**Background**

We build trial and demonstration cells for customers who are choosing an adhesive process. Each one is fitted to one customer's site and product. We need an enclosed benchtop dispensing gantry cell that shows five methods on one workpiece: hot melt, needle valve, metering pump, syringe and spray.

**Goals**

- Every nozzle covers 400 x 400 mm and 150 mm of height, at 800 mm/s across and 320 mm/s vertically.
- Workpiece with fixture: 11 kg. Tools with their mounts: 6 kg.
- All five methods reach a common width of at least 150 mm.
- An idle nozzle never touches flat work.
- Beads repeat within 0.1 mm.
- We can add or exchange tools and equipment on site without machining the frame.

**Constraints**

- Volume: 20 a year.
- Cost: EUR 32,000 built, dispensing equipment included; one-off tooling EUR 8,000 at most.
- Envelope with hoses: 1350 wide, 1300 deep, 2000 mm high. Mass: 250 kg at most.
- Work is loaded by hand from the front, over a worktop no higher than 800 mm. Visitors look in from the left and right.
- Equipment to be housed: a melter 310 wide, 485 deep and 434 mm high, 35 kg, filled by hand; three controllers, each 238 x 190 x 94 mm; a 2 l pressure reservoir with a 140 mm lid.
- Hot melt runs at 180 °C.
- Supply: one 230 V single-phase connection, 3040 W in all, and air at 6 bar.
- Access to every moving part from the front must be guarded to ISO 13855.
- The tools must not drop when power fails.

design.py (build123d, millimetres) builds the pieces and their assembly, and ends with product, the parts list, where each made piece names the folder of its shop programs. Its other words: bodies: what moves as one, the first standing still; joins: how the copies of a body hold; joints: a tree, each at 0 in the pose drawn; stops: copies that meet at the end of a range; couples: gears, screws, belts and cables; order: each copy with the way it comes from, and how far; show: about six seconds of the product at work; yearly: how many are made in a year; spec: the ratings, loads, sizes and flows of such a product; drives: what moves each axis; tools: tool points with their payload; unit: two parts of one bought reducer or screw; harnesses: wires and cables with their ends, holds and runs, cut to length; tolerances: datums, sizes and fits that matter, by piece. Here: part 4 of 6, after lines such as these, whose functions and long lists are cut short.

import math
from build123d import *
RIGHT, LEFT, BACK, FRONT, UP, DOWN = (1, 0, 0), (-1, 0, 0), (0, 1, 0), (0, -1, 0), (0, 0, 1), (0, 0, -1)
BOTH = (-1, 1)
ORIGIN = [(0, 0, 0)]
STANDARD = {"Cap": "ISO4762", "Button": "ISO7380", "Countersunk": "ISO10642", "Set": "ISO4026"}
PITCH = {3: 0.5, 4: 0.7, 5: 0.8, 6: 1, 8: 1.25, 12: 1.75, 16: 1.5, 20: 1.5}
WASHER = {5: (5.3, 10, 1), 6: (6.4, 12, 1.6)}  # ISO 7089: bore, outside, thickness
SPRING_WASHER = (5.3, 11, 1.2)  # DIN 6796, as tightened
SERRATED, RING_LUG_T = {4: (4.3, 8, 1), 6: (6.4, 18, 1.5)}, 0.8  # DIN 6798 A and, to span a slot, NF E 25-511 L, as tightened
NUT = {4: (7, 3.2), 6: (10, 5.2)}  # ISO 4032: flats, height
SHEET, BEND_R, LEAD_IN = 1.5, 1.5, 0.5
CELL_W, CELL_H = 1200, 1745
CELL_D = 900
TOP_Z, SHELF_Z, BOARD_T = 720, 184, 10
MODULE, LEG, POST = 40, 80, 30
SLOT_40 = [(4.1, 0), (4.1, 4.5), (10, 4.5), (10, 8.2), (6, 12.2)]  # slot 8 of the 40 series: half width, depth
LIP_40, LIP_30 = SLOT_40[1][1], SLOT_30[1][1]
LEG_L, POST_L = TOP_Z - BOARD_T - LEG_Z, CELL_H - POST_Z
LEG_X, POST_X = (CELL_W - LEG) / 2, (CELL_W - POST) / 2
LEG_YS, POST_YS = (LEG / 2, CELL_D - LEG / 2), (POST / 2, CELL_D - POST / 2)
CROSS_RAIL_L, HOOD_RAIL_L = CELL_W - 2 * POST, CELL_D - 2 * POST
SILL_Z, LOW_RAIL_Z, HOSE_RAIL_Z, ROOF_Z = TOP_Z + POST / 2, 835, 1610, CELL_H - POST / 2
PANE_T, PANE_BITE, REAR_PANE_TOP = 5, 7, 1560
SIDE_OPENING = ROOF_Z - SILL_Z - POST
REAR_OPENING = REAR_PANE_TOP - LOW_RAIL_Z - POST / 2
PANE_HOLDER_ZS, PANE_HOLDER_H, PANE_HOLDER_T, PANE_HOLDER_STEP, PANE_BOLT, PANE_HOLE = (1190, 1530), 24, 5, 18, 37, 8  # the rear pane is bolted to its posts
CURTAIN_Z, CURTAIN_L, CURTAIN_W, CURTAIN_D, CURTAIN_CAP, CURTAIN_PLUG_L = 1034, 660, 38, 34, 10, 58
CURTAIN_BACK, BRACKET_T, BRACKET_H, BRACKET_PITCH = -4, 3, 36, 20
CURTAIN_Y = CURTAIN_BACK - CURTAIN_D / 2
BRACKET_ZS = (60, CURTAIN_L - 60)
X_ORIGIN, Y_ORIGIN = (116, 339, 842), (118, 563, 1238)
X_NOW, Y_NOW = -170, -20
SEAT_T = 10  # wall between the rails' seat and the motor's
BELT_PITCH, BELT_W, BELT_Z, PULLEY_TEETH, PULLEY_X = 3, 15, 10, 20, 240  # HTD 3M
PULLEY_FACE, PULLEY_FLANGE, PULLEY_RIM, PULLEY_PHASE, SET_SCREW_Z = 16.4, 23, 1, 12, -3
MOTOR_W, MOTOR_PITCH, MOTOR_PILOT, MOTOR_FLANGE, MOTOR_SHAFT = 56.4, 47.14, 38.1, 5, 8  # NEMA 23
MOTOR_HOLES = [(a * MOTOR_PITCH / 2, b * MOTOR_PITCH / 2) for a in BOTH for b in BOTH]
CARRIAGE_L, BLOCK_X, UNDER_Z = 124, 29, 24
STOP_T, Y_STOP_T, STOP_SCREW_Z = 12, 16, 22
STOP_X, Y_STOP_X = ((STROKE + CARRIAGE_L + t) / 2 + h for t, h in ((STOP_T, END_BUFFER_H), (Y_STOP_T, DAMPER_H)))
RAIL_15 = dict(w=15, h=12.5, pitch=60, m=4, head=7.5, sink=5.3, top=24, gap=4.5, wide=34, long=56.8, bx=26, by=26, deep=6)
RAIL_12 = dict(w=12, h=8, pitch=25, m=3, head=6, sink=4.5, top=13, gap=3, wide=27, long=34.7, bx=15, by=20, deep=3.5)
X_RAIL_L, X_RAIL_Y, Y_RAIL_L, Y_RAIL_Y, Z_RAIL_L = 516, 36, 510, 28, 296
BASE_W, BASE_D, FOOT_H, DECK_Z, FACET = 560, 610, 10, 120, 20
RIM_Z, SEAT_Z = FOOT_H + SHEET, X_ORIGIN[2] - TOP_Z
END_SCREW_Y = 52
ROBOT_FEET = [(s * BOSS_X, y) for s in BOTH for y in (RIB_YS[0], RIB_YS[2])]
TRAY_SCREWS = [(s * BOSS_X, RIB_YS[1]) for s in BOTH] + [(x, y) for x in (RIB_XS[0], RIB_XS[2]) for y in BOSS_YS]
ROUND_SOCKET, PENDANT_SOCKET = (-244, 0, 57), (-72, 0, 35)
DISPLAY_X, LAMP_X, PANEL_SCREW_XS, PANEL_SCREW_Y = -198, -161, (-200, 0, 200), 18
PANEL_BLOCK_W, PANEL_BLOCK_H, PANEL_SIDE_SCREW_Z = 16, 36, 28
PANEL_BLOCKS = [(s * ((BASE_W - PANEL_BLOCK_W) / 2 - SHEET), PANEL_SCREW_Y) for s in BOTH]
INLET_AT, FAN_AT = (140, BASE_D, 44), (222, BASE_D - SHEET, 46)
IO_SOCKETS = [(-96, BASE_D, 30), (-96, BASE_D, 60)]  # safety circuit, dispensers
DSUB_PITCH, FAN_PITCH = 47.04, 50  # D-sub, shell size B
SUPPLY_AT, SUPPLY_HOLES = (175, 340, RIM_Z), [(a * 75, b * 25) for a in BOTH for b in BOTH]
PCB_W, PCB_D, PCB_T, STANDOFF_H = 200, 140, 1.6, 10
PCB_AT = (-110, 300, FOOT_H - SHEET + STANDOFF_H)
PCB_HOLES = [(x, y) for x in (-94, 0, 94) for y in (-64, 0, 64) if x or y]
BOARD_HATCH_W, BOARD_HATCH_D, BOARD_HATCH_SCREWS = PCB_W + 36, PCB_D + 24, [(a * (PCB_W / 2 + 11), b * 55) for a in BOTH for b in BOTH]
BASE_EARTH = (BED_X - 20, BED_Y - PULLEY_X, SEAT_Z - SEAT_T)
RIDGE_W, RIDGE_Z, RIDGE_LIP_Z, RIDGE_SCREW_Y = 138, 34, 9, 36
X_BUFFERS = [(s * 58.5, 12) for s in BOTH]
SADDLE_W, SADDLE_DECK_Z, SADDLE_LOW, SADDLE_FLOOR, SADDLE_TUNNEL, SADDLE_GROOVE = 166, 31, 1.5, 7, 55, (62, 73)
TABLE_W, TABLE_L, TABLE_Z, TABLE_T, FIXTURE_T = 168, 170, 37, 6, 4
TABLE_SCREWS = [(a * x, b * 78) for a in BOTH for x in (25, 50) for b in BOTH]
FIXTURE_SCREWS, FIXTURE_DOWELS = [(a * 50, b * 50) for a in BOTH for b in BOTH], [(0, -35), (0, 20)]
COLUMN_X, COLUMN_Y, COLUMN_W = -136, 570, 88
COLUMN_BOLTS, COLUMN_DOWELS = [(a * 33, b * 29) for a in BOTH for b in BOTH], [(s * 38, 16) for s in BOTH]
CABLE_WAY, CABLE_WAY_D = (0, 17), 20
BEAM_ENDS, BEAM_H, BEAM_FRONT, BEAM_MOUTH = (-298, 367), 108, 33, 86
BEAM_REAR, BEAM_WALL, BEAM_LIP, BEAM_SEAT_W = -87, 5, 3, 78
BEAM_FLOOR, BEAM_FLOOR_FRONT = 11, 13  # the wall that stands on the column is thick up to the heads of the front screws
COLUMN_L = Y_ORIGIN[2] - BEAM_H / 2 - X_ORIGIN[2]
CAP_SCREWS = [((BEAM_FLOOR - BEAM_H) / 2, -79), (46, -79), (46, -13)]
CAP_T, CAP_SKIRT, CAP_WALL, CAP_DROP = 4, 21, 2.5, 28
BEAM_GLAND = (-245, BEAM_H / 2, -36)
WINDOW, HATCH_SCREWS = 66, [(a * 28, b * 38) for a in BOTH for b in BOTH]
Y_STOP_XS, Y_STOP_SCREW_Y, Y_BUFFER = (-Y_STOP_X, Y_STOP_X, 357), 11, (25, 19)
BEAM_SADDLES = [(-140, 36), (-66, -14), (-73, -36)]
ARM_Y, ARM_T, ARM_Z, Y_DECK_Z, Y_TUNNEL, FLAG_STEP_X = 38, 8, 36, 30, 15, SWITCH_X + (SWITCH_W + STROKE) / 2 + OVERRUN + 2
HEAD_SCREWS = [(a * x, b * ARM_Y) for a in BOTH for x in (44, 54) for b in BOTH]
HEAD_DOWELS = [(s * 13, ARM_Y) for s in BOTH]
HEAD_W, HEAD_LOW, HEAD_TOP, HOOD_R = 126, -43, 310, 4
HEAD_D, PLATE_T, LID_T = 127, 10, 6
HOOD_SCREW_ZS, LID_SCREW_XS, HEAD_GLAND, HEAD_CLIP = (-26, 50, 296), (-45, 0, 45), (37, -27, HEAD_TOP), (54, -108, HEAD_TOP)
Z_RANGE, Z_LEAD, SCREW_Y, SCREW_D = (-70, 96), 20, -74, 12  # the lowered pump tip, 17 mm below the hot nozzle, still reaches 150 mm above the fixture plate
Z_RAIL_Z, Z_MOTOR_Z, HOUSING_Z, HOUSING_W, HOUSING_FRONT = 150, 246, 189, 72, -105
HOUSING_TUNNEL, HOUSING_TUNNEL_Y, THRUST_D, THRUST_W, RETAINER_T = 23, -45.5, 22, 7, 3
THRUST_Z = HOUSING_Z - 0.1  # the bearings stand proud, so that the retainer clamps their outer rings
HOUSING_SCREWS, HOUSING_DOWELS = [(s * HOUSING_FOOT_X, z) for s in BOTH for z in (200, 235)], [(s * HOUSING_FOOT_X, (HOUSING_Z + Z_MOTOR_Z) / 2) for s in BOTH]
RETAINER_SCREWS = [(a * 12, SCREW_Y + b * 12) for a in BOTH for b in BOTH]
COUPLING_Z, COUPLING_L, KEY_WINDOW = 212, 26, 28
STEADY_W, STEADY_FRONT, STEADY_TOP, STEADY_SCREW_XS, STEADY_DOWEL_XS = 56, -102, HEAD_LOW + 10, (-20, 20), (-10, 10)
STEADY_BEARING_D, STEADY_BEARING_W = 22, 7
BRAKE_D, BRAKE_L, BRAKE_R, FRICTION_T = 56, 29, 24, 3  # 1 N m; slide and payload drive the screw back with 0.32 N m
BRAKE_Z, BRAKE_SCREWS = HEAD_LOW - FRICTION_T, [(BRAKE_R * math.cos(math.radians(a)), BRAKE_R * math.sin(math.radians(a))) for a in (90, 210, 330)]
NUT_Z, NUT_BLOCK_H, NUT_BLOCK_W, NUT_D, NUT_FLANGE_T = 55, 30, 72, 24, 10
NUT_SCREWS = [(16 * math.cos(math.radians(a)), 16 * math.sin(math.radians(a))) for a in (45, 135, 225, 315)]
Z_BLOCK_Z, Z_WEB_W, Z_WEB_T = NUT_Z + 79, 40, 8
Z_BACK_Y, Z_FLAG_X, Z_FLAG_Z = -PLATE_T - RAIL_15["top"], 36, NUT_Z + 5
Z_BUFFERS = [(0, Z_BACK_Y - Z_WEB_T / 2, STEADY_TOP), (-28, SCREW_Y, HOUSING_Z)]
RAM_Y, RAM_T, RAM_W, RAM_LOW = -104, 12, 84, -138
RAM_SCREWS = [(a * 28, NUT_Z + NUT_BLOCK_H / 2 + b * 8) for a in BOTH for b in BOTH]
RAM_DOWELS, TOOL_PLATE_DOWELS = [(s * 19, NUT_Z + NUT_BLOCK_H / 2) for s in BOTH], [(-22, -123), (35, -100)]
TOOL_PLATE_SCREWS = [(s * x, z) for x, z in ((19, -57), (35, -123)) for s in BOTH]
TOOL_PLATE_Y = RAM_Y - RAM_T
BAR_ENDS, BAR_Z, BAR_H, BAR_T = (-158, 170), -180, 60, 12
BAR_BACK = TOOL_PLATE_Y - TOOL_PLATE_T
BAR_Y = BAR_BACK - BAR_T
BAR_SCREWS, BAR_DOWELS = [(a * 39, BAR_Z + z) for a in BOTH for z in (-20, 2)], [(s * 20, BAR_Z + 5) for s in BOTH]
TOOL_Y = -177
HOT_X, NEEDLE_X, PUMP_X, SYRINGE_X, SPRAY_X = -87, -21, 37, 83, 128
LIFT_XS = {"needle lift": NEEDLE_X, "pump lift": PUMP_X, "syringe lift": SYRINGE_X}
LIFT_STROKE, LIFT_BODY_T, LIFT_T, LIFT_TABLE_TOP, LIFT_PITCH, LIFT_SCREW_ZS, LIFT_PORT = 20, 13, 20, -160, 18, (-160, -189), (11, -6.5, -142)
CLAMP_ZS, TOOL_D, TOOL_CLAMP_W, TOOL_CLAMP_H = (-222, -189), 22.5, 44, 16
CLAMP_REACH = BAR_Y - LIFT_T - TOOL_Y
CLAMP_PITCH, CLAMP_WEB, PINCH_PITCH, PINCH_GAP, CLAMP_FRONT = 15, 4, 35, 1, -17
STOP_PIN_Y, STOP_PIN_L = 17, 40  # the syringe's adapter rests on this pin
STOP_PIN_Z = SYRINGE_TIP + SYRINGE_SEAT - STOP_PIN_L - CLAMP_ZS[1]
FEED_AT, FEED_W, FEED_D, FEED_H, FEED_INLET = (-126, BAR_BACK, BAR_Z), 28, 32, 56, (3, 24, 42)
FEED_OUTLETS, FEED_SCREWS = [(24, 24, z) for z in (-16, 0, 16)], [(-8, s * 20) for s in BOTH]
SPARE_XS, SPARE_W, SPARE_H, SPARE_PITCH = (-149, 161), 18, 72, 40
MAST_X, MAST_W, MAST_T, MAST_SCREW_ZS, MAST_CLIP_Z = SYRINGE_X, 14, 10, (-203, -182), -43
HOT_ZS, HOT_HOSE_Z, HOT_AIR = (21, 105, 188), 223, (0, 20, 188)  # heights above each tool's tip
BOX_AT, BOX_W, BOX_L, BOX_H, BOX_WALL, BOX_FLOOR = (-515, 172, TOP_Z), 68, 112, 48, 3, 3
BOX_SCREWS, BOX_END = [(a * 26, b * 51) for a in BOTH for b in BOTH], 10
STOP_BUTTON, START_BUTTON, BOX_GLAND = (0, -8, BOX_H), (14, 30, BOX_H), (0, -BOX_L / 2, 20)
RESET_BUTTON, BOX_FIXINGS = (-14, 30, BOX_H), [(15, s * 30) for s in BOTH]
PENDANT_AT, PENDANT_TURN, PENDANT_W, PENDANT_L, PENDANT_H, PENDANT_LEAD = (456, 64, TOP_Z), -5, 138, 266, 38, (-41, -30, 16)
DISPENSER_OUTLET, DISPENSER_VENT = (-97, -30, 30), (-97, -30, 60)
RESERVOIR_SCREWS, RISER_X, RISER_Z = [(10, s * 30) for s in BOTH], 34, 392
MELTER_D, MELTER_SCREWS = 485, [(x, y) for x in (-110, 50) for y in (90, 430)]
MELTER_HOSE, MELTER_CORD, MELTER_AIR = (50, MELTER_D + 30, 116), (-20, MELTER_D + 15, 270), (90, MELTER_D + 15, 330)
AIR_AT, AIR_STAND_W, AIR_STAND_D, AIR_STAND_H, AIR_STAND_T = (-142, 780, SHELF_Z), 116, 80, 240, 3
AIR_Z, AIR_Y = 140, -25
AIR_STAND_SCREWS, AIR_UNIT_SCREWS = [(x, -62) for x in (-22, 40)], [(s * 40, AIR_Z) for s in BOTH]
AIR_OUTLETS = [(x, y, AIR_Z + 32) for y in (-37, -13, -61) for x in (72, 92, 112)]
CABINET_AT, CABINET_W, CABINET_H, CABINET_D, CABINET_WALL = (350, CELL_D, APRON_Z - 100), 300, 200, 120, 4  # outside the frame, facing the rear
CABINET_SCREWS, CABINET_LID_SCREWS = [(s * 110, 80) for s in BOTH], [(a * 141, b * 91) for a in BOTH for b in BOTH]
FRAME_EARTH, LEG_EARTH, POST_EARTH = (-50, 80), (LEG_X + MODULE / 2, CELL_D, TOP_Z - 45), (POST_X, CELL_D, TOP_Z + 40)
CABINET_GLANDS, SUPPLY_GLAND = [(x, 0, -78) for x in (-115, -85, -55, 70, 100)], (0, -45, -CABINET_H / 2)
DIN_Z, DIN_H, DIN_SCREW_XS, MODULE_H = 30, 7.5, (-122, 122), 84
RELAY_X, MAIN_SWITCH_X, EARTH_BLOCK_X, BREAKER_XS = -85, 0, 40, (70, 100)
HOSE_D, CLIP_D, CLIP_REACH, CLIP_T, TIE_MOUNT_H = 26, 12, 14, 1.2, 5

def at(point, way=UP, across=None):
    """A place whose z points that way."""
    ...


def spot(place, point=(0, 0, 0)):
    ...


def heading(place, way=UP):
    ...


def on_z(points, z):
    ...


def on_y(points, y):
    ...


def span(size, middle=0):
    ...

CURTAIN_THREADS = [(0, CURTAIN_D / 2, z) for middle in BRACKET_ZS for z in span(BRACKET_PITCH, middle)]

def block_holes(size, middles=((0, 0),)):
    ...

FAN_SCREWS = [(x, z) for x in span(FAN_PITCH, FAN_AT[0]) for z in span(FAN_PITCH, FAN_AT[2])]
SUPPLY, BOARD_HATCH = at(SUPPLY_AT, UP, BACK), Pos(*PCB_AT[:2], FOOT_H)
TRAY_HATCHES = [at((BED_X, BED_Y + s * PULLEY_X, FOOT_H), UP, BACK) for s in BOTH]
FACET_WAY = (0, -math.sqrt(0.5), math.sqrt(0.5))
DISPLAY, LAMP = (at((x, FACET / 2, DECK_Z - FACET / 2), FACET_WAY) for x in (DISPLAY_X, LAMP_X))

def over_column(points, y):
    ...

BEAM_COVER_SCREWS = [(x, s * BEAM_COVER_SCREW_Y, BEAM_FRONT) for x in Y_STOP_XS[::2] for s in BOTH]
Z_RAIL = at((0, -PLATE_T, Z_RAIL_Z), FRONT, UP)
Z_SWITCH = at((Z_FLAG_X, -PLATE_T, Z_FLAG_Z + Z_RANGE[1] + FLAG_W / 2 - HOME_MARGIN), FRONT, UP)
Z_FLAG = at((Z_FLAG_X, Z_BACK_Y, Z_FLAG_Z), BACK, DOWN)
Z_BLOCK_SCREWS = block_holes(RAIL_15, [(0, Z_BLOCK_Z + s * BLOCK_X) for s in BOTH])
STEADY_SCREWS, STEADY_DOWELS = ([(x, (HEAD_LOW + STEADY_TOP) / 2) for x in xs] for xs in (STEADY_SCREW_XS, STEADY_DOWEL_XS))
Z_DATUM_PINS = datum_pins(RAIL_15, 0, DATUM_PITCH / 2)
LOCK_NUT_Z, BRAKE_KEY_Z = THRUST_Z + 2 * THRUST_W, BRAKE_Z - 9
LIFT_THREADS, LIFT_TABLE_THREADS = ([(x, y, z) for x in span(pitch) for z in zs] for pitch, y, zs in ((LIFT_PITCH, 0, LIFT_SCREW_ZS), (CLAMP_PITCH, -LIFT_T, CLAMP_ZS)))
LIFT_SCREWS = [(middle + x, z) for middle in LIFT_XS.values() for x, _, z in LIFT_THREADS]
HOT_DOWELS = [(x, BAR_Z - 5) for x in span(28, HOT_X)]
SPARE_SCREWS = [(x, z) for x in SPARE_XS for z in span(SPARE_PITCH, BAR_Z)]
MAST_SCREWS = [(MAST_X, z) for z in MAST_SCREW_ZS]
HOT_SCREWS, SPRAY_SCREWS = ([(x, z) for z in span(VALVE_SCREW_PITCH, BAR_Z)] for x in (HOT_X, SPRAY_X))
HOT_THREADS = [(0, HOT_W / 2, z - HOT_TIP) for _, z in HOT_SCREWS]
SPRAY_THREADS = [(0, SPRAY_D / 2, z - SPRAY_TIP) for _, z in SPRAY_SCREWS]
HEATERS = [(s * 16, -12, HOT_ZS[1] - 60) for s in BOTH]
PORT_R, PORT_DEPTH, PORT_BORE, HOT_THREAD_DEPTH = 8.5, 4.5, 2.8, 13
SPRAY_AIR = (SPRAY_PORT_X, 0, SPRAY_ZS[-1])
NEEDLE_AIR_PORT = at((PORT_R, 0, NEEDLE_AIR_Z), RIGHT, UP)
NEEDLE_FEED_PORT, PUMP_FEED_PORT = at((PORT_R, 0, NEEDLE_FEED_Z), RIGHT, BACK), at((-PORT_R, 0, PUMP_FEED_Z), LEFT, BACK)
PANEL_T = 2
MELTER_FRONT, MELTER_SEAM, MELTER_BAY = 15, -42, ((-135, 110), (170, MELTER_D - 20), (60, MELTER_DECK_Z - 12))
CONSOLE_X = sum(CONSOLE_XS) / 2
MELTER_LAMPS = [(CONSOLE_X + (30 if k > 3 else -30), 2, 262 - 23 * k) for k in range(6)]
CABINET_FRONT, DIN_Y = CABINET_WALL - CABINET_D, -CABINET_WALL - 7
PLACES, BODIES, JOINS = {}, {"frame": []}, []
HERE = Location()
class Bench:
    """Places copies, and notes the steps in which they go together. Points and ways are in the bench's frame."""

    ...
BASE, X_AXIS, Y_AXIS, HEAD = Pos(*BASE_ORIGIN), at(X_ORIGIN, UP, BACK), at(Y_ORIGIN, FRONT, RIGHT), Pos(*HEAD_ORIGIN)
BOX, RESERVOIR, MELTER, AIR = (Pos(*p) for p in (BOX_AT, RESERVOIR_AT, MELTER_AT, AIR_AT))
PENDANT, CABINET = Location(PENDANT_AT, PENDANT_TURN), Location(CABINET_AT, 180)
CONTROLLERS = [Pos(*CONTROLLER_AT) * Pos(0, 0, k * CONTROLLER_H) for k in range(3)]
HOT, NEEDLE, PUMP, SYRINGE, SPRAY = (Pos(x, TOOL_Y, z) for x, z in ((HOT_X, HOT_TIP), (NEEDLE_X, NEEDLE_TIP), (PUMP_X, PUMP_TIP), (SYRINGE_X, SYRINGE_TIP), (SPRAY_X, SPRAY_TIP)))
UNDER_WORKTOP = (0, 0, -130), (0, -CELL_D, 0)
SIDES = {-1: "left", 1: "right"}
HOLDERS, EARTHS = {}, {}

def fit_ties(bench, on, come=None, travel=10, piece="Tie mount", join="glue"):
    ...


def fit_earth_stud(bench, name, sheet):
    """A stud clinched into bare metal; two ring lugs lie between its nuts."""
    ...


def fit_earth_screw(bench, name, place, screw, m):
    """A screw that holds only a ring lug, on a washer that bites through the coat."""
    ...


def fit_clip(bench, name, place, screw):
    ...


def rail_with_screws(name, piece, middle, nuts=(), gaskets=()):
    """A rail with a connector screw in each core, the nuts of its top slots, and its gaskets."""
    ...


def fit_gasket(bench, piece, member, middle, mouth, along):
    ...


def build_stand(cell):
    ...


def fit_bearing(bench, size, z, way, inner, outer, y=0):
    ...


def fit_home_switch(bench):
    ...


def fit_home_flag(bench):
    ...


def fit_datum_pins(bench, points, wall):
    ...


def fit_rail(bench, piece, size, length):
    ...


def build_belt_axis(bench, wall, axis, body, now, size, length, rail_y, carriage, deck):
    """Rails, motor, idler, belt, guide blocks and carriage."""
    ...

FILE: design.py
def fit_stop(bench, name, piece, x, t, screw, screw_y, buffer, buffers):
    stop = bench.aside(name, Pos(x, 0))
    stop.fit(piece)
    if buffers:
        stop.fit_all(buffer, [(-math.copysign(t / 2, x), y, z) for y, z in buffers], LEFT if x > 0 else RIGHT)
    bench.take(stop, UP)
    bench.screws(screw, [(x, s * screw_y, STOP_SCREW_Z) for s in BOTH], UP)


def build_table_axis(robot):
    bed = robot.on(X_AXIS)
    table = build_belt_axis(bed, "Base-1", "X", "table", X_NOW, RAIL_15, X_RAIL_L, X_RAIL_Y, "Saddle", SADDLE_DECK_Z)
    for s, end in zip(BOTH, ("front", "rear")):
        fit_stop(bed, f"{end} end block", "End block", s * STOP_X, STOP_T, "Cap M4x30", END_SCREW_Y, "End buffer", X_BUFFERS)
    bed.fit("Ridge cover", HERE, UP)
    bed.screws("Button M3x8", [(a * STOP_X, b * RIDGE_SCREW_Y, RIDGE_Z) for a in BOTH for b in BOTH], UP)
    plate = table.fit("Table", Pos(0, 0, TABLE_Z), UP)
    table.screws("Countersunk M4x12", on_z(TABLE_SCREWS, TABLE_Z + TABLE_T), UP)
    table.dowels("4x16", on_z(FIXTURE_DOWELS, TABLE_Z), UP, plate)
    table.fit("Fixture plate", Pos(0, 0, TABLE_Z + TABLE_T), UP)
    table.screws("Countersunk M5x10", on_z(FIXTURE_SCREWS, TABLE_Z + TABLE_T + FIXTURE_T), UP)

def build_gantry(robot):
    foot = robot.on(Pos(COLUMN_X, COLUMN_Y, X_ORIGIN[2]))
    pinned = foot.aside("column")
    column = pinned.fit("Column")
    pinned.dowels("6x16", on_z(COLUMN_DOWELS, 11), DOWN, column)
    pinned.dowels("6x16", on_z(COLUMN_DOWELS, COLUMN_L - 11), UP, column)
    foot.take(pinned, UP)
    foot.screws("Cap M8x25", on_z(COLUMN_BOLTS, -SEAT_T), DOWN)
    gantry = robot.on(Y_AXIS)
    beam = gantry.fit("Beam", HERE, BACK)
    for screw, pair, wall in (("Button screw M8x20", COLUMN_BOLTS[::2], BEAM_WALL), ("Cap screw M8x25", COLUMN_BOLTS[1::2], BEAM_FLOOR)):
        foot.fit_all(screw, on_z(pair, COLUMN_L + wall), UP, BEAM_H + 30)
    gantry.fit_all("Hole plug", over_column(COLUMN_BOLTS[2:], BEAM_H / 2), BACK, snap=beam)
    foot.fit_all("Base bush", [(*CABLE_WAY, -SEAT_T)], DOWN, 110, snap="Base-1")
    foot.fit_all("Beam bush", [(*CABLE_WAY, COLUMN_L + BEAM_FLOOR)], UP, snap=beam)
    foot.lead(1, (0, 0, 30), (-80, 0, 0))
    fit_ties(gantry, beam, RIGHT, 580)
    fit_ties(gantry, "Beam-1, behind", piece="Tie saddle", join=None)
    gantry.screws("Countersunk M4x12", on_z(BEAM_SADDLES, BEAM_REAR - TIE_MOUNT_H), DOWN)
    gantry.fit_all("Conduit fitting", [BEAM_GLAND], BACK, across=UP)
    carriage = build_belt_axis(gantry, beam, "Y", "head", Y_NOW, RAIL_12, Y_RAIL_L, Y_RAIL_Y, "Y carriage", Y_DECK_Z)
    carriage.dowels("4x16", on_z(HEAD_DOWELS, ARM_Z - 8), UP, "Y carriage-1")
    for x, name in zip(Y_STOP_XS, ("left stop", "right stop", "cover block")):
        fit_stop(gantry, name, "Stop block", x, Y_STOP_T, "Cap M5x30", Y_STOP_SCREW_Y, "End damper", [Y_BUFFER] * (abs(x) == Y_STOP_X))
    gantry.fit("Beam cover", HERE, UP)
    gantry.screws("Button M3x8", BEAM_COVER_SCREWS, UP)


def build_head(robot):
    head = robot.aside("head", HEAD, "head")
    slide, rotor = head.on(body="slide"), head.on(Pos(0, SCREW_Y), "Z rotor")
    plate = head.fit("Head plate")
    fit_ties(head, plate)
    fit_datum_pins(head.on(Z_RAIL), Z_DATUM_PINS, plate)
    fit_rail(head.on(Z_RAIL), "Z rail", RAIL_15, Z_RAIL_L)
    fit_home_switch(head.on(Z_SWITCH))
    for s in BOTH:
        slide.fit("Z guide block", at((0, -PLATE_T, Z_BLOCK_Z + s * BLOCK_X), FRONT, UP), UP, 240)
    carriage = slide.aside("Z carriage")
    carriage.dowels("4x16", on_y(RAM_DOWELS, RAM_Y + 8), FRONT, carriage.fit("Z carriage"))
    fit_home_flag(carriage.on(Z_FLAG))
    carriage.unit([("Ball screw", Pos(0, SCREW_Y), "Z rotor"), ("Ball nut", Pos(0, SCREW_Y, NUT_Z))], DOWN, 196)
    carriage.screws("Cap M4x20", [(x, SCREW_Y + y, NUT_Z - NUT_FLANGE_T) for x, y in NUT_SCREWS], DOWN)
    # the 608 is pressed on by its inner ring while the screw's bare upper end stands on the anvil; its outer ring later slides into the bearing plate
    JOINS.append([fit_bearing(carriage, 608, STEADY_TOP - STEADY_BEARING_W, DOWN, "Z rotor", "head", SCREW_Y)[0], "Ball screw-1", "press"])
    slide.take(carriage, FRONT)
    slide.screws("Button M4x12", on_y(Z_BLOCK_SCREWS, Z_BACK_Y - Z_WEB_T), FRONT)
    housing = head.aside("drive housing")
    housing.fit("Drive housing")
    for z in (THRUST_Z + THRUST_W, THRUST_Z):
        fit_bearing(housing, 708, z, DOWN, "Z rotor", "head", SCREW_Y)
    housing.fit("Bearing retainer", Pos(0, 0, THRUST_Z), DOWN)
    housing.screws("Button M3x8", on_z(RETAINER_SCREWS, THRUST_Z - RETAINER_T), DOWN)
    housing.fit_all("Buffer", Z_BUFFERS[1:], DOWN)
    head.take(housing, UP, 140)
    head.dowels("4x16", on_y(HOUSING_DOWELS, -1), FRONT, plate, BACK)
    head.screws("Cap M5x16", on_y(HOUSING_SCREWS, -5.4), BACK)
    rotor.fit("Bearing lock nut", Pos(0, 0, LOCK_NUT_Z), UP)
    coupling = rotor.fit("Coupling", Pos(0, 0, COUPLING_Z), UP, clamp="Ball screw-1")
    shaft = head.on(at((0, SCREW_Y, Z_MOTOR_Z), DOWN, LEFT)).unit(["Z motor caps", "Z motor stator", ("Z motor rotor", HERE, "Z rotor")], DOWN, 90)[2]
    JOINS.append([coupling, shaft, "clamp"])
    head.screws("Cap M4x12", [(x, SCREW_Y + y, Z_MOTOR_Z + MOTOR_FLANGE) for x, y in MOTOR_HOLES], UP)
    steady = head.aside("bearing plate")
    steady.fit("Bearing plate")
    steady.fit_all("Buffer", Z_BUFFERS[:1], UP)
    head.take(steady, DOWN)
    head.dowels("4x16", on_y(STEADY_DOWELS, -1), FRONT, plate, BACK)
    head.screws("Cap M5x16", on_y(STEADY_SCREWS, -5.4), BACK)
    rotor.fit("Brake key", Pos(0, 0, BRAKE_KEY_Z), RIGHT, press="Ball screw-1")
    head.fit("Friction plate", Pos(0, SCREW_Y, BRAKE_Z), DOWN)
    head.on(Pos(0, SCREW_Y, BRAKE_Z)).unit(["Brake body", ("Brake disc", HERE, "Z rotor")], DOWN)
    head.screws("Cap M3x40", [(x, SCREW_Y + y, BRAKE_Z - BRAKE_L) for x, y in BRAKE_SCREWS], DOWN)
    robot.take(head, FRONT)
    head, slide = robot.on(HEAD, "head"), robot.on(HEAD, "slide")
    head.screws("Cap M4x12", on_y(HEAD_SCREWS, 4.4 - PLATE_T), FRONT)
    ram = slide.aside("ram")
    ram.dowels("4x16", on_y(TOOL_PLATE_DOWELS, TOOL_PLATE_Y + 9), FRONT, ram.fit("Z ram"))
    slide.take(ram, FRONT)
    slide.screws("Cap M5x16", on_y(RAM_SCREWS, TOOL_PLATE_Y + 5.4), FRONT)
    head.fit("Head lid", HERE, UP)
    head.screws("Countersunk M4x12", [(x, -PLATE_T / 2, HEAD_TOP) for x in LID_SCREW_XS], UP)
    head.fit_all("Conduit fitting", [HEAD_GLAND], UP)
    fit_clip(head, "head clip", at(HEAD_CLIP, UP, BACK) * Rot(Z=15), "Button M4x8")


def fit_dsub_socket(bench, point, way):
    own = bench.on(at(point, way))
    own.fit("Dsub socket", HERE, DOWN, 20)
    own.fit_all("Jack post", [(x, 0, 0) for x in span(DSUB_PITCH)], UP)


def build_tray(robot):
    bench = robot.aside("tray", BASE)
    tray = bench.fit("Tray")
    bench.on(BOARD_HATCH).fit_all("Clinch nut", on_z(BOARD_HATCH_SCREWS, SHEET), UP, press=tray)
    bench.fit_all("Hatch nut", [spot(place, point) for place in TRAY_HATCHES for point in on_z(HATCH_SCREWS, SHEET)], UP, press=tray)
    for name in ("mains", "front"):
        fit_earth_stud(bench, name, tray)
    hatch = bench.aside("board hatch", Pos(*PCB_AT))
    hatch.fit_all("Standoff", on_z(PCB_HOLES, -STANDOFF_H), UP, come=DOWN, press=hatch.fit("Board hatch", Pos(0, 0, SHEET - STANDOFF_H)))
    hatch.fit("Controller board", HERE, UP)
    hatch.screws("Button M3x6", on_z(PCB_HOLES, PCB_T), UP)
    bench.take(hatch, DOWN)
    bench.on(BOARD_HATCH).screws("Button M4x8", on_z(BOARD_HATCH_SCREWS, -SHEET), DOWN)
    bench.fit("Power supply", SUPPLY, UP)
    bench.screws("Button M4x5", [spot(SUPPLY, (x, y, -SHEET)) for x, y in SUPPLY_HOLES], DOWN)
    bench.fit("Fan", at(FAN_AT, FRONT), FRONT)
    bench.screws("Button M4x35", on_y(FAN_SCREWS, BASE_D), BACK)
    bench.fit_all("Nut M4", on_y(FAN_SCREWS, FAN_AT[1] - 25), FRONT)
    bench.fit("Mains inlet", at(INLET_AT, BACK), BACK, snap=tray)
    for socket in IO_SOCKETS:
        fit_dsub_socket(bench, socket, BACK)
    front = bench.aside("front panel")
    panel = front.fit("Front panel")
    front.fit_all("Clinch nut", [(x, PANEL_SCREW_Y, RIM_Z + SHEET) for x in PANEL_SCREW_XS], UP, press=panel)
    fit_earth_stud(front, "panel", panel)
    front.fit_all("Panel block", on_z(PANEL_BLOCKS, RIM_Z + SHEET), UP, come=BACK)
    for s in BOTH:
        front.screws("Button M4x10", [(s * BASE_W / 2, PANEL_SCREW_Y, RIM_Z + SHEET + PANEL_SIDE_SCREW_Z)], (s, 0, 0))
    front.fit("Round socket", at(ROUND_SOCKET, FRONT), FRONT)
    front.fit("Socket nut", at(ROUND_SOCKET, BACK) * Pos(0, 0, SHEET), BACK)
    fit_dsub_socket(front, PENDANT_SOCKET, FRONT)
    front.fit("Program display", DISPLAY, FACET_WAY, snap=panel)
    front.fit("Ready lamp", LAMP, FACET_WAY, snap=panel)
    bench.take(front, UP)
    bench.screws("Button M4x8", [(x, PANEL_SCREW_Y, FOOT_H) for x in PANEL_SCREW_XS], DOWN)
    bench.screws("Button M4x12", on_z(PANEL_BLOCKS, FOOT_H), DOWN)
    fit_ties(bench, tray)
    robot.take(bench, DOWN, 130)
    robot.on(BASE).screws("Button M6x12", on_z(TRAY_SCREWS, FOOT_H), DOWN)


def close_robot(robot):
    gantry, head = robot.on(Y_AXIS), robot.on(HEAD, "head")
    for place in TRAY_HATCHES:
        robot.on(BASE * place).fit("Drive hatch", HERE, DOWN)
        robot.on(BASE * place).screws("Button M3x6", on_z(HATCH_SCREWS, -SHEET), DOWN)
    for s, end, piece in zip(BOTH, BEAM_ENDS, ("Left beam cap", "Right beam cap")):
        gantry.fit("Drive hatch", Pos(s * PULLEY_X, 0, BEAM_REAR), DOWN)
        screws = [(s * PULLEY_X + x, y, BEAM_REAR - SHEET) for x, y in HATCH_SCREWS]
        if s < 0:
            fit_clip(gantry, "beam clip", at(screws.pop(2), DOWN), "Cap M3x10")
        gantry.screws("Button M3x6", screws, DOWN)
        gantry.fit(piece, Pos(end, 0), (s, 0, 0))
        gantry.screws("Button M4x12", [(end + s * CAP_T, y, z) for y, z in CAP_SCREWS], (s, 0, 0))
    slide = head.on(body="slide")
    plate = slide.aside("tool plate")
    fit_ties(plate, plate.fit("Tool plate"))
    slide.take(plate, FRONT)
    slide.screws("Cap M5x12", on_y(TOOL_PLATE_SCREWS, BAR_BACK + 5), FRONT)
    head.fit("Head hood", HERE, FRONT, 140)
    for s in BOTH:
        head.screws("Button M3x8", [(s * HEAD_W / 2, -PLATE_T / 2, z) for z in HOOD_SCREW_ZS], (s, 0, 0))


def fit_tool(bar, name, place, z, parts, elbows, clamp="Tool clamp", cap="Clamp cap"):
    """The tool goes into its clamp from the front, with its fittings on."""
    lift = bar.on(body=f"{name} lift")
    jaw = lift.on(Pos(place.position.X, TOOL_Y, z))
    saddle = jaw.aside(f"{name} clamp")
    seat = saddle.fit(clamp)
    if name == "syringe":
        saddle.fit_all(f"Dowel 4x{STOP_PIN_L}", [(0, STOP_PIN_Y, STOP_PIN_Z)], UP, press=seat)
    jaw.take(saddle, FRONT)
    jaw.screws("Cap M4x10", [(x, CLAMP_REACH - CLAMP_WEB, 0) for x in span(CLAMP_PITCH)], FRONT)
    tool = lift.aside(name, place)
    held = tool.unit(parts)[0]
    for piece, mouth in elbows:
        tool.on(mouth).fit(piece, HERE, UP, 7)
    lift.take(tool, FRONT)
    jaw.fit(cap, HERE, FRONT, clamp=held)
    jaw.screws("Cap M4x25", [(x, CLAMP_FRONT, 0) for x in span(PINCH_PITCH)], FRONT)
    JOINS.append([seat, held, "clamp"])


def build_tools(cell):
    bar = cell.aside("tool row", HEAD, "slide")
    own = bar.fit("Tool bar")
    bar.dowels("4x16", on_y(BAR_DOWELS, BAR_BACK - 9), BACK, own)
    bar.dowels("4x30", on_y(HOT_DOWELS, BAR_Y + 9), FRONT, own)
    for x in SPARE_XS:
        bar.fit("Spare mount", Pos(x, BAR_Y, BAR_Z), FRONT)
    bar.screws("Cap M5x16", on_y(SPARE_SCREWS, BAR_Y - 12 + 5.4), FRONT)
    for lift, x in LIFT_XS.items():
        bar.on(Pos(x, BAR_Y)).unit(["Lift body", ("Lift table", HERE, lift)], FRONT)
    bar.screws("Cap M4x12", on_y(LIFT_SCREWS, BAR_BACK - BAR_T / 2), BACK)
    fit_tool(bar, "needle", NEEDLE, CLAMP_ZS[0], ["Needle valve body", "Needle valve piston", "Needle valve spring"], [("Air elbow", NEEDLE_AIR_PORT), ("Feed elbow", NEEDLE_FEED_PORT)])
    fit_tool(bar, "pump", PUMP, CLAMP_ZS[1], ["Pump drive", "Pump body", "Pump tip"], [("Feed elbow", PUMP_FEED_PORT)])
    fit_tool(bar, "syringe", SYRINGE, CLAMP_ZS[1], ["Syringe barrel", "Syringe piston", "Syringe adapter", "Syringe tip"], [], "Syringe clamp", "Syringe cap")
    bar.fit("Heat spacer", Pos(HOT_X, BAR_Y, BAR_Z), FRONT)
    bar.on(HOT).unit(["Hot valve block", "Hot valve cylinder", "Hot valve needle", "Hot valve spring", "Hose union", *[("Hot valve heater", Pos(*p)) for p in HEATERS]], FRONT)
    bar.fit_all("Spring washer M5", on_y(HOT_SCREWS, BAR_BACK), BACK)  # too hot for a locking patch
    bar.fit_all("Cap screw M5x40", on_y(HOT_SCREWS, BAR_BACK + SPRING_WASHER[2]), BACK, 42)
    bar.on(HOT).fit_all("Hot exhaust valve", [HOT_AIR], UP)
    bar.fit("Valve spacer", Pos(SPRAY_X, BAR_Y, BAR_Z), FRONT)
    bar.fit("Spray valve", SPRAY, FRONT)
    bar.screws("Cap M5x45", on_y(SPRAY_SCREWS, BAR_BACK), BACK)
    bar.on(SPRAY).fit_all("Spray exhaust valve", [SPRAY_AIR], UP, across=BACK)
    bar.fit("Feed manifold", Pos(*FEED_AT), BACK)
    bar.on(Pos(*FEED_AT)).screws("Cap M4x40", on_y(FEED_SCREWS, FEED_D), BACK)
    bar.fit("Loom mast", HERE, BACK)
    bar.screws("Cap M4x20", on_y(MAST_SCREWS, BAR_BACK + MAST_T), BACK)
    fit_clip(bar, "mast clip", at((MAST_X, BAR_BACK, MAST_CLIP_Z), FRONT, UP), "Button M4x10")
    cell.take(bar, FRONT, 100)
    cell.on(HEAD, "slide").screws("Cap M5x16", on_y(BAR_SCREWS, TOOL_PLATE_Y), BACK)


def build_robot(cell):
    robot = Bench("robot")
    robot.fit("Base", BASE)
    fit_earth_screw(robot, "base", BASE * at(BASE_EARTH, DOWN), "Button M4x10", 4)
    build_table_axis(robot)
    build_gantry(robot)
    build_head(robot)
    fit_ties(robot, "Base-1", travel=110)
    build_tray(robot)
    close_robot(robot)
    cell.on(BASE).fit_all("Robot foot", on_z(ROBOT_FEET, 0), UP)
    cell.take(robot, UP)
    cell.on(BASE).screws("Cap M6x35", on_z(ROBOT_FEET, -BOARD_T), DOWN, washer=True)
    cell.lead(2, *UNDER_WORKTOP)
    build_tools(cell)


def build_control_box(cell):
    stud, seat = cell.on(CABINET * at(on_y([FRAME_EARTH], 0)[0], FRONT)), SERRATED[6][2] + NUT[6][1]
    stud.screws("Set M6x25", [(0, 0, 25 - SLOT_40[-1][1])], UP)
    stud.fit("Serrated washer M6", HERE, UP)
    EARTHS["frame"] = stud.fit("Nut M6", Pos(0, 0, SERRATED[6][2]), UP), stud.frame * Pos(0, 0, seat)
    stud.fit("Nut M6", Pos(0, 0, seat + RING_LUG_T), UP)
    bench = cell.aside("control box", CABINET)
    bench.fit("Control box")
    for kind, point in zip(("Signal", "Signal", "Cable", "Power", "Cable"), CABINET_GLANDS):
        bench.fit_all(f"{kind} gland", [point], BACK)
    bench.fit_all("Power gland", [SUPPLY_GLAND], DOWN)
    din = bench.on(at((0, DIN_Y, DIN_Z), FRONT))
    rail = din.fit("Din rail", HERE, UP, CABINET_D)
    din.screws("Button M4x10", [(x, 0, 1) for x in DIN_SCREW_XS], UP)
    for piece, x in (("Safety relay", RELAY_X), ("Main switch", MAIN_SWITCH_X), ("Earth block", EARTH_BLOCK_X), *zip(("Melter breaker", "Circuit breaker"), BREAKER_XS)):
        din.fit(piece, Pos(x, 0, DIN_H), UP, CABINET_D, snap=rail)
    cell.take(bench, BACK)
    cell.on(CABINET).screws("Button M6x16", on_y(CABINET_SCREWS, -CABINET_WALL), FRONT, washer=True)


def facing(x, z, y=-PANEL_T, across=RIGHT):
    return at((x, y, z), FRONT, across)


def build_equipment(cell):
    tank = cell.on(RESERVOIR)
    tank.unit(["Reservoir tank", "Reservoir lid", "Reservoir regulator", "Reservoir outlet", "Vent lever", "Vent silencer"], UP)
    tank.screws("Cap M6x20", on_z(RESERVOIR_SCREWS, -BOARD_T), DOWN, washer=True)
    tank.lead(2, *UNDER_WORKTOP)
    dispenser = ["Dispenser case", "Dispenser panel", "Dispenser keys", ("Dispenser knob", facing(-66, 47)), ("Dispenser gauge", facing(-14, 47)), ("Dispenser dial", facing(-14, 47)),
                 ("Dispenser display", facing(63, 66)), *[("Dispenser port", facing(x, z)) for x, _, z in (DISPENSER_OUTLET, DISPENSER_VENT)]]
    pump_controller = ["Pump controller case", "Pump controller panel", ("Pump controller keypad", facing(73, 46)), ("Pump controller display", facing(-8, 66)),
                       ("Pump controller knob", facing(-20, 22)), *[("Rocker", facing(x, 29)) for x in (-95, -75, -55)], ("Rocker", facing(-85, 66, across=UP))]
    under = "Worktop-1"
    for place, parts in zip(CONTROLLERS, (dispenser, dispenser, pump_controller)):
        case = cell.on(place).unit(parts, UP)[0]
        JOINS.append([case, under, "rests"])
        under = case
    air = cell.on(AIR)
    fit_ties(cell, air.fit("Air stand", HERE, UP))
    air.screws("Button M6x25", on_z(AIR_STAND_SCREWS, AIR_STAND_T), UP)
    air.fit_all("Washer M6", on_z(AIR_STAND_SCREWS, -BOARD_T), DOWN)
    air.fit_all("Nut M6", on_z(AIR_STAND_SCREWS, -BOARD_T - WASHER[6][2]), DOWN)
    air.unit(["Air regulator", "Air dump valve", "Air manifold", ("Air filter bowl", Pos(0, AIR_Y, AIR_Z - 28)), ("Air regulator knob", Pos(0, AIR_Y, AIR_Z + 32)),
              ("Air gauge", facing(0, AIR_Z, 2 * AIR_Y)), ("Air dial", facing(0, AIR_Z, 2 * AIR_Y)), *[("Air pilot valve", Pos(x, AIR_Y, AIR_Z - 18)) for x in (44, 72)],
              *[("Air lift valve", Pos(x, -2, AIR_Z)) for x, _, _ in AIR_OUTLETS[:3]], ("Spray regulator", Pos(43, AIR_Y, AIR_Z + 18))], FRONT)
    air.screws("Button M5x10", on_y(AIR_UNIT_SCREWS, AIR_STAND_T), BACK)
    melter = cell.on(MELTER)
    lamps = [(f"Melter {colour} lamp", at(p, FRONT)) for colour, p in zip(("blue", "blue", "red", "red", "red", "green"), MELTER_LAMPS)]
    melter.unit(["Melter body", "Melter cover", "Melter console", "Melter keypad", "Melter lid", "Melt tank", "Melter manifold", *lamps,
                 ("Melter pump", Pos(MELTER_HOSE[0], 420, MELTER_BAY[2][0] + 80)), ("Melter display", facing(CONSOLE_X, 333, 2)),
                 ("Melter isolator", facing(-92, 51, MELTER_FRONT))], FRONT, MELTER_D + 60)
    melter.screws("Cap M6x20", on_z(MELTER_SCREWS, -BOARD_T), DOWN, washer=True)


def build_controls(cell):
    bench = cell.aside("button box", BOX)
    bench.fit("Button box")
    bench.fit("Stop legend", Pos(*STOP_BUTTON), UP)
    bench.fit("Stop button", Pos(*STOP_BUTTON) * Pos(0, 0, 0.5), UP)
    bench.fit("Start button", Pos(*START_BUTTON), UP)
    bench.fit("Reset button", Pos(*RESET_BUTTON), UP)
    bench.fit_all("Button nut", [(x, y, z - BOX_WALL) for x, y, z in (STOP_BUTTON, START_BUTTON, RESET_BUTTON)], DOWN, BOX_H)
    bench.fit_all("Cable gland", [BOX_GLAND], FRONT)
    floor = bench.aside("button box floor")
    floor.fit_all("Clinch nut", on_z(BOX_FIXINGS, BOX_FLOOR), UP, press=floor.fit("Button box floor"))
    bench.take(floor, DOWN)
    bench.screws("Countersunk M3x12", on_z(BOX_SCREWS, 0), DOWN)
    cell.take(bench, UP)
    cell.on(BOX).screws("Button M4x16", on_z(BOX_FIXINGS, -BOARD_T), DOWN)
    cell.lead(1, *UNDER_WORKTOP)
    case = cell.on(PENDANT).unit(["Pendant case", ("Pendant keypad", Pos(0, 88, PENDANT_H - 2)), ("Pendant display", Pos(0, 214, PENDANT_H - 2)),
                                  ("Pendant boot", facing(PENDANT_LEAD[0], PENDANT_LEAD[2], 0))], UP)[0]
    JOINS.append([case, "Worktop-1", "rests"])
    cell.on(BASE).fit("Round plug", at(ROUND_SOCKET, FRONT), FRONT)
    cell.on(BASE).fit("Pendant plug", at(PENDANT_SOCKET, FRONT), FRONT)


def build_guard(cell):
    bond = cell.on(at(POST_EARTH, BACK, UP))
    bond.fit("Post nut", Pos(0, 0, -LIP_30), RIGHT, POST_L)
    fit_earth_screw(bond, "post", HERE, "Button M6x10", 6)
    for k, (s, role) in enumerate(zip(BOTH, ("Emitter", "Receiver")), 1):
        inward, x = (-s, 0, 0), s * POST_X
        for z in BRACKET_ZS:
            cell.fit("Post nut", at((x - s * (POST / 2 - LIP_30), POST_YS[0], CURTAIN_Z + z), inward, UP), UP, CURTAIN_L + 40)
        curtain = Bench(f"{SIDES[s]} curtain bar", Pos(x, CURTAIN_Y, CURTAIN_Z))
        socket = at((0, 0, -CURTAIN_CAP), DOWN)
        curtain.unit([f"{role} bar", (f"{role} cap", at(ORIGIN[0], DOWN)), (f"{role} cap", Pos(0, 0, CURTAIN_L)), (f"{role} socket", socket),
                      (f"{role} window", Pos(-s * (CURTAIN_W / 2 + 1), 0))])
        for z in BRACKET_ZS:
            curtain.fit("Curtain bracket", Pos(0, -CURTAIN_Y, z) * Rot(0, 90 + 90 * s, 0), BACK)
        curtain.screws("Button M4x8", [(u, v + BRACKET_T, z) for u, v, z in CURTAIN_THREADS], BACK)
        curtain.fit("Curtain plug", socket, DOWN)
        cell.take(curtain, FRONT)
        cell.screws("Button M6x10", [(x - s * (POST / 2 + BRACKET_T), POST_YS[0], CURTAIN_Z + z) for z in BRACKET_ZS], inward)
        cell.take(rail_with_screws(f"{SIDES[s]} sill", "Hood rail", (x, CELL_D / 2, SILL_Z), gaskets=[UP]), UP, POST_L + 10)
        for post, y, mouth in zip(("Front post", "Rear post"), POST_YS, (BACK, FRONT)):
            fit_gasket(cell, "Post gasket", f"{post}-{k}", (x, y, (SILL_Z + ROOF_Z) / 2), mouth, UP)
        cell.fit("Side pane", at((x, CELL_D / 2, SILL_Z + POST / 2), RIGHT), UP, POST_L, clamp=f"Side gasket-{k}")
    sill = LOW_RAIL_Z + POST / 2
    cell.take(rail_with_screws("low rear rail", "Cross rail", (0, POST_YS[1], LOW_RAIL_Z), gaskets=[UP]), UP, POST_L)
    for k, s in enumerate(BOTH, 1):
        fit_gasket(cell, "Rear gasket", f"Rear post-{k}", (s * POST_X, POST_YS[1], sill + REAR_OPENING / 2), (-s, 0, 0), UP)
    cell.fit("Rear pane", at((0, POST_YS[1], sill), FRONT), UP, POST_L, clamp="Cross gasket-1")
    for s in BOTH:
        for z in PANE_HOLDER_ZS:
            cell.fit("Post nut", at((s * POST_X, CELL_D - LIP_30, z), BACK, UP), UP, CELL_H - z + POST)
            holder = cell.on(Pos(s * POST_X, POST_YS[1], z) * Rot(0, 90 + 90 * s, 0))
            holder.fit("Pane holder", HERE, BACK)
            holder.screws("Button M6x12", [(0, POST / 2 + PANE_HOLDER_T, 0)], BACK)
            holder.screws("Button M6x16", [(PANE_BOLT, -PANE_T / 2, 0)], FRONT, washer=True)
    cell.take(rail_with_screws("hose rail", "Cross rail", (0, POST_YS[1], HOSE_RAIL_Z)), UP, 180)
    roof = Bench("roof")
    pane = roof.fit("Roof pane", Pos(0, CELL_D / 2, ROOF_Z))
    for s, y, end in zip(BOTH, POST_YS, ("front", "rear")):
        roof.take(rail_with_screws(f"{SIDES[s]} roof rail", "Hood rail", (s * POST_X, CELL_D / 2, ROOF_Z), gaskets=[DOWN, (-s, 0, 0)]), (s, 0, 0))
        roof.take(rail_with_screws(f"{end} roof rail", "Cross rail", (0, y, ROOF_Z), gaskets=[(0, -s, 0)]), (0, s, 0))
        JOINS.append([pane, f"Cross gasket-{len(PLACES['Cross gasket'])}", "clamp"])
    cell.take(roof, UP)
    for k, s in enumerate(BOTH, 1):
        for post, y in zip(("Front post", "Rear post"), POST_YS):
            cell.fit("Post cap", Pos(s * POST_X, y, CELL_H), UP, press=f"{post}-{k}")


CELL = Bench()
build_stand(CELL)
build_robot(CELL)
build_control_box(CELL)
build_controls(CELL)
build_equipment(CELL)
for carrier in ("Worktop-1", "Long rail-3", "Bearer-2", "Bearer-3"):
    fit_ties(CELL, carrier)
build_guard(CELL)
for rear_rail in ("Cross rail-1", "Cross rail-2"):
    fit_ties(CELL, rear_rail, piece="Tie block", join="snap")
CELL.on(CABINET).fit("Control box lid", HERE, FRONT)
CELL.on(CABINET).screws("Button M4x12", on_y(CABINET_LID_SCREWS, -CABINET_D), FRONT)


# ---------------------------------------------------------------- parts list

def made(material, finish, *names):
    return {name: {"folder": name.lower().replace(" ", "_"), "material": material, "finish": finish} for name in names}


def bought(sold_as, parts):
    """One bought unit: each part's material, finish, grams and threads."""
    return {name: {"bought": sold_as, "material": material, "finish": finish, "grams": grams, **({"threads": sum(more, [])} if more else {})}
            for name, (material, finish, grams, *more) in parts.items()}


def female(points, way, m, depth, pitch=None):
    return [{"male": False, "d": m, "pitch": pitch or PITCH[m], "from": list(p), "to": [round(a + depth * b, 3) for a, b in zip(p, way)]} for p in points]


def male(points, way, m, depth, pitch=None):
    return [{**thread, "male": True} for thread in female(points, way, m, depth, pitch)]


def port_thread(place):
    return female([spot(place)], heading(place, DOWN), 5, PORT_DEPTH)


def block_threads(size):
    return female(on_z(block_holes(size), size["top"]), DOWN, size["m"], size["deep"])


WHITE, SILVER, BLACK = "#f1f1f1 paint", "aluminium", "black plastic"
PIECES = {
    **made("aluminium 6063-T6", SILVER, "Leg", "Long rail", "Shelf rail", "Side apron", "Bearer", "Front post", "Rear post", "Cross rail", "Hood rail"),
    **made("mild steel S235", "#55575a paint", "Foot plate"),
    **made("mild steel S235", WHITE, "Post plate"),

    **made("phenolic laminate", "#f2f2f2 plastic", "Worktop", "Shelf"),
    **made("PC", "clear", "Side pane", "Roof pane"),
    **made("PC", "#dcdce1 plastic", "Rear pane"),
    **made("aluminium A356", WHITE, "Base"),
    **made("aluminium 6063-T6", WHITE, "Beam"),
    **made("steel DC01", WHITE, "Front panel", "Ridge cover", "Drive hatch"),
    **made("steel DC01", "zinc steel", "Tray", "Board hatch", "Home flag", "Belt plate", "Bearing retainer", "Button box floor"),
    **made("steel DC01", "steel", "Friction plate"),
    **made("steel DC01", "#2b2c2e paint", "Curtain bracket", "Air stand"),
    **made("aluminium 5052-H32", WHITE, "Beam cover", "Head hood"),
    **made("aluminium 6061-T6", WHITE, "Column", "End block", "Head lid"),
    **made("aluminium 6061-T6", SILVER, "Saddle", "Table", "Tensioner", "Belt clamp", "Stop block", "Y carriage", "Head plate", "Drive housing", "Bearing plate", "Z carriage",
           "Z ram", "Tool plate", "Tool bar", "Valve spacer", "Spare mount", "Loom mast", "Robot foot", "Tension eccentric", "Pane holder", "Panel block"),
    **made("aluminium 6061-T6", "#8e8e90 anodised", "Fixture plate"),
    **made("aluminium 6061-T6", "black anodised", "Tool clamp", "Clamp cap", "Syringe clamp", "Syringe cap"),
    **made("free-cutting steel 11SMnPb30", "steel", "Idler pin"),
    **made("PPS-GF40", "#6b5a48 plastic", "Heat spacer"),  # good for 220 C
    **made("ASA", "#cfcfcf plastic", "Left beam cap", "Right beam cap"),
    **made("acetal (POM)", "#e9e8e4 plastic", "Button box"),
    **made("FR4", "green", "Controller board"),
    **{name: {"bought": f"{STANDARD[name.split()[0]]} {name.split()[2]}"} for name in sorted(PLACES) if " screw M" in name},
    **{name: {"bought": sold_as} for name, sold_as in {
        "Washer M5": "ISO7089 M5", "Washer M6": "ISO7089 M6", "Nut M4": "ISO4032 M4", "Earth nut": "ISO4032 M4", "Nut M6": "ISO4032 M6", "Foot lock nut": "ISO4035 M12",
        **{f"Dowel {size}": f"ISO2338 {size}" for size in ("4x10", "4x16", "4x30", "4x40", "6x16")},
        "Clinch nut": "CLINCH M4", "Hatch nut": "CLINCH M3", "Earth stud": "STUD M4x12",
        "Standoff": "STANDOFF M3x10", "Idler clip": "DIN6799 4",
        "Bearing 685 inner": "BEARING 685", "Bearing 685 outer": "BEARING 685", "Bearing 608 inner": "BEARING 608", "Bearing 608 outer": "BEARING 608"}.items()},
    **bought("serrated lock washer DIN 6798 A 4.3", {"Serrated washer M4": ("steel", "zinc steel", 0.2)}),
    **bought("toothed contact washer NF E 25-511 L 6, hardened", {"Serrated washer M6": ("steel", "zinc steel", 2.5)}),
    **bought("conical spring washer DIN 6796 5", {"Spring washer M5": ("steel", "blackened steel", 0.7)}),
    **bought("angular contact ball bearing 708, 8 x 22 x 7", {"Bearing 708 inner": ("steel", "steel", 4), "Bearing 708 outer": ("steel", "steel", 8)}),
    **bought("T-slot nut for profile, slot 8, M6, steel", {"Slot nut": ("steel", "zinc steel", 13, female([(0, 0, 1.2)], DOWN, 6, 7.6))}),
    **bought("T-slot nut for 30 mm profile, slot 8, M6, steel", {"Post nut": ("steel", "zinc steel", 7, female([(0, 0, 1.2)], DOWN, 6, 5.7))}),
    **bought("end cap for profile 30 x 30", {"Post cap": ("nylon", "#8a8a8c plastic", 3)}),
    **bought("levelling foot 80, M12 x 58, 10 kN", {"Foot pad": ("nylon", BLACK, 95), "Foot stud": ("steel", "zinc steel", 76, male([(0, 0, 32)], UP, 12, 58))}),
    **{name: {"bought": f"glazing channel for slot 8 and 5 mm panes, EPDM, cut to {length - 2:.0f}", "material": "rubber EPDM", "finish": "#9a9a9c rubber", "grams": round(0.045 * length)}
       for name, length in (("Cross gasket", CROSS_RAIL_L), ("Side gasket", HOOD_RAIL_L), ("Post gasket", SIDE_OPENING), ("Rear gasket", REAR_OPENING))},
    **{name: part for role in ("Emitter", "Receiver") for name, part in bought(f"safety light curtain {role.lower()}, type 4, 14 mm, 640 high, 24 V 4 W", {
        f"{role} bar": ("aluminium", "#ffd200 paint", 900, female(CURTAIN_THREADS, FRONT, 4, 8)), f"{role} cap": ("nylon", "#10459a plastic", 15),
        f"{role} window": ("PC", BLACK, 40), f"{role} socket": ("brass", "nickel", 15, male([(0, 0, 10)], UP, 12, 12, 1))}).items()},
    **bought("M12 cable plug, 5 pins, moulded", {"Curtain plug": ("nylon", "#dcdcdc plastic", 14, female([(0, 0, 14)], UP, 12, 8, 1))}),
    **bought(f"profile rail guide size 15, {X_RAIL_L} long", {"X rail": ("steel", "steel", 650), "X guide block": ("steel", "steel", 150, block_threads(RAIL_15))}),
    **bought(f"profile rail guide size 12, {Y_RAIL_L} long", {"Y rail": ("steel", "steel", 332), "Y guide block": ("steel", "steel", 34, block_threads(RAIL_12))}),
    **bought(f"profile rail guide size 15, {Z_RAIL_L} long", {"Z rail": ("steel", "steel", 370), "Z guide block": ("steel", "steel", 150, block_threads(RAIL_15))}),
    **bought("stepper motor NEMA 23 x 76, 1.9 N m, 2.8 A, shaft 8 x 30, heavy front bearing for 190 N at 20 mm, with JST XH socket", {
        "Belt motor caps": ("aluminium", SILVER, 150), "Belt motor stator": ("steel", "black paint", 580), "Belt motor rotor": ("steel", "steel", 320)}),
    **bought("stepper motor NEMA 23 x 56, 1.2 N m, 2.8 A, with JST XH socket", {
        "Z motor caps": ("aluminium", SILVER, 140), "Z motor stator": ("steel", "black paint", 360), "Z motor rotor": ("steel", "steel", 200)}),
    **bought("timing pulley HTD 3M, 20 teeth, 15 wide, bore 8", {
        "Drive pulley": ("aluminium", SILVER, 14, female([(8.5, 0, SET_SCREW_Z)], LEFT, 4, 4.5), female([(0, 8.5, SET_SCREW_Z)], FRONT, 4, 4.5))}),
    **bought("toothed idler pulley HTD 3M, 20 teeth, 15 wide, bored 11", {"Idler pulley": ("aluminium", SILVER, 9)}),
    **bought("timing belt HTD 1020-3M-15, glass cord", {"X belt": ("rubber", "black rubber", 38), "Y belt": ("rubber", "black rubber", 38)}),
    **bought("ball screw 12 x 20 with flanged nut, ends machined", {
        "Ball screw": ("steel", "steel", 209, male([(0, 0, LOCK_NUT_Z)], UP, 8, COUPLING_Z - LOCK_NUT_Z, 1)), "Ball nut": ("steel", "steel", 140)}),
    **bought("bearing lock nut M8 x 1, self-locking", {"Bearing lock nut": ("steel", "blackened steel", 5, female(ORIGIN, UP, 8, 7, 1))}),
    **bought("bellows clamp coupling 25 x 26, bores 6 and 8, 2 N m", {"Coupling": ("aluminium", SILVER, 24)}),
    **bought("spring-applied brake 1 N m, 24 V 9 W, bore 8, 56 x 29", {"Brake body": ("steel", "zinc steel", 305), "Brake disc": ("steel", "steel", 35)}),
    **bought("diamond locating pin 4 e7 x 16, hardened and ground", {"Diamond pin 4x16": ("steel", "steel", 1.2)}),
    **bought("diamond locating pin 4 e7 x 30, hardened and ground", {"Diamond pin 4x30": ("steel", "steel", 2)}),
    **bought("diamond locating pin 6 e7 x 16, hardened and ground", {"Diamond pin 6x16": ("steel", "steel", 2.9)}),
    **bought("parallel key DIN 6885 B 2 x 2 x 8", {"Brake key": ("steel", "steel", 0.3)}),
    **bought("slotted optical switch, 5 mm gap, 5 V NPN, with lead", {"Home switch": ("PC", BLACK, 4)}),
    **bought("rubber buffer mount 15 x 15 M4, 70 Shore A, stud 10 mm and tapped hole", {"End buffer": ("rubber", "black rubber", 8, male(ORIGIN, DOWN, 4, 10))}),
    **bought("profile damper 17 x 16 M4, co-polyester, 9 J in 7 mm", {"End damper": ("TPE", BLACK, 4, male(ORIGIN, DOWN, 4, 10))}),
    **bought("snap bush for a 20 mm hole in a 10 mm wall", {"Base bush": ("nylon", BLACK, 1.2)}),
    **bought("snap bush for a 20 mm hole in an 11 mm wall", {"Beam bush": ("nylon", BLACK, 1.3)}),
    **bought("screw-on cable tie mount, M4 countersunk", {"Tie saddle": ("nylon", "white plastic", 1.3)}),
    **bought("rubber buffer 10 x 8, 80 Shore A, M4 stud", {"Buffer": ("rubber", "black rubber", 2, male(ORIGIN, DOWN, 4, 5))}),
    **bought("snap-in hole plug 15 mm", {"Hole plug": ("nylon", "white plastic", 1)}),
    **bought("adhesive cable tie mount 19 x 19", {"Tie mount": ("nylon", "white plastic", 0.8)}),
    **bought("snap-in cable tie block for profile slot 8", {"Tie block": ("nylon", "#8a8a8c plastic", 1.5)}),
    **bought("nylon P-clip 12 mm, 10 wide, M4", {"Loom clip": ("nylon", "white plastic", 1)}),
    **bought("conduit fitting M20 x 1.5 with cable clamp", {"Conduit fitting": ("brass", "nickel", 50, male(ORIGIN, DOWN, 20, 6))}),
    **bought("cable gland M16 x 1.5, for 5 to 10 mm", {"Cable gland": ("nylon", BLACK, 7, male(ORIGIN, DOWN, 16, 8))}),
    **bought("cable gland M16 x 1.5, for 7 to 11 mm", {"Power gland": ("nylon", BLACK, 7, male(ORIGIN, DOWN, 16, 8))}),
    **bought("cable gland M16 x 1.5, for 3 to 7 mm", {"Signal gland": ("nylon", BLACK, 7, male(ORIGIN, DOWN, 16, 8))}),
    **bought("hot-melt applicator, air-opened, 230 V 200 W with Pt100, thermostat and thermal fuse", {
        "Hot valve block": ("aluminium", "#dedad6 paint", 520, female(HOT_THREADS[:1], FRONT, 5, HOT_THREAD_DEPTH)),
        "Hot valve cylinder": ("aluminium", "#9b9897 paint", 430, female(HOT_THREADS[1:], FRONT, 5, HOT_THREAD_DEPTH), female([HOT_AIR], DOWN, 5, PORT_DEPTH)),
        "Hot valve needle": ("stainless steel", "steel", 35),
        "Hot valve spring": ("stainless steel", "steel", 5), "Hot valve heater": ("stainless steel", "steel", 22), "Hose union": ("stainless steel", "stainless steel", 90)}),
    **bought("needle dispensing valve, air-opened, 0.7 MPa", {
        "Needle valve body": ("stainless steel", "stainless steel", 260, port_thread(NEEDLE_AIR_PORT), port_thread(NEEDLE_FEED_PORT)),
        "Needle valve piston": ("stainless steel", "steel", 9), "Needle valve spring": ("stainless steel", "steel", 2)}),
    **bought("push-in elbow M5, 6 mm tube", {"Air elbow": ("brass", "brass", 12, male(ORIGIN, DOWN, 5, 3.5))}),
    **bought("long push-in elbow M5, 6 mm tube", {"Feed elbow": ("PP", BLACK, 3, male(ORIGIN, DOWN, 5, 3.5))}),
    **bought("fluid manifold with three stopcocks, 8 mm inlet, 1 MPa", {"Feed manifold": ("PP", "white plastic", 50)}),
    **bought("quick exhaust valve M5, 8 mm tube, FKM seals, 200 C", {"Hot exhaust valve": ("brass", "nickel", 16, male(ORIGIN, DOWN, 5, 3.5))}),
    **bought("quick exhaust valve M5, 4 mm tube", {"Spray exhaust valve": ("brass", "nickel", 16, male(ORIGIN, DOWN, 5, 3.5))}),
    **bought(f"air cylinder with ball-guided slide table, two 8 mm pistons, stroke {LIFT_STROKE}, spring return 15 N", {
        "Lift body": ("aluminium", "black anodised", 100, female(LIFT_THREADS, FRONT, 4, 7)),
        "Lift table": ("aluminium", "black anodised", 65, female(LIFT_TABLE_THREADS, BACK, 4, LIFT_T - LIFT_BODY_T))}),
    **bought("progressive cavity metering pump with gear motor, 24 V 10 W", {
        "Pump body": ("stainless steel", "stainless steel", 75, port_thread(PUMP_FEED_PORT)), "Pump drive": ("aluminium", "black anodised", 340), "Pump tip": ("PP", "#e0403c plastic", 1)}),
    **bought("dispensing syringe 30 ml with air adapter and Luer lock tip", {
        "Syringe barrel": ("PP", "#ecebe6 plastic", 12), "Syringe piston": ("PP", "white plastic", 3), "Syringe adapter": ("PP", "#f6cf1c plastic", 11),
        "Syringe tip": ("PP", "#e39a2c plastic", 1)}),
    **bought("micro spray valve, 0.7 MPa; one air line opens it and atomises", {"Spray valve": ("aluminium", SILVER, 280, female(SPRAY_THREADS, FRONT, 5, 9), female([SPRAY_AIR], DOWN, 5, PORT_DEPTH))}),
    **bought("time-pressure dispenser, 0 to 0.7 MPa, 24 V 10 W", {
        "Dispenser case": ("steel", "#1f2124 paint", 1900), "Dispenser panel": ("aluminium", "#0a86d8 paint", 100), "Dispenser keys": ("ABS", "#d9e6f2 plastic", 4),
        "Dispenser knob": ("ABS", BLACK, 20), "Dispenser gauge": ("ABS", BLACK, 10), "Dispenser dial": ("aluminium", "white paint", 7),
        "Dispenser display": ("PC", "#4c524c plastic", 2), "Dispenser port": ("brass", "nickel", 10)}),
    **bought("metering pump controller, 24 V 20 W", {
        "Pump controller case": ("steel", "#85868a paint", 1800), "Pump controller panel": ("aluminium", "#d92a48 paint", 100), "Pump controller keypad": ("ABS", "#ececf0 plastic", 8),
        "Pump controller display": ("PC", "#2c5a1e plastic", 2), "Pump controller knob": ("ABS", BLACK, 4), "Rocker": ("nylon", BLACK, 2)}),
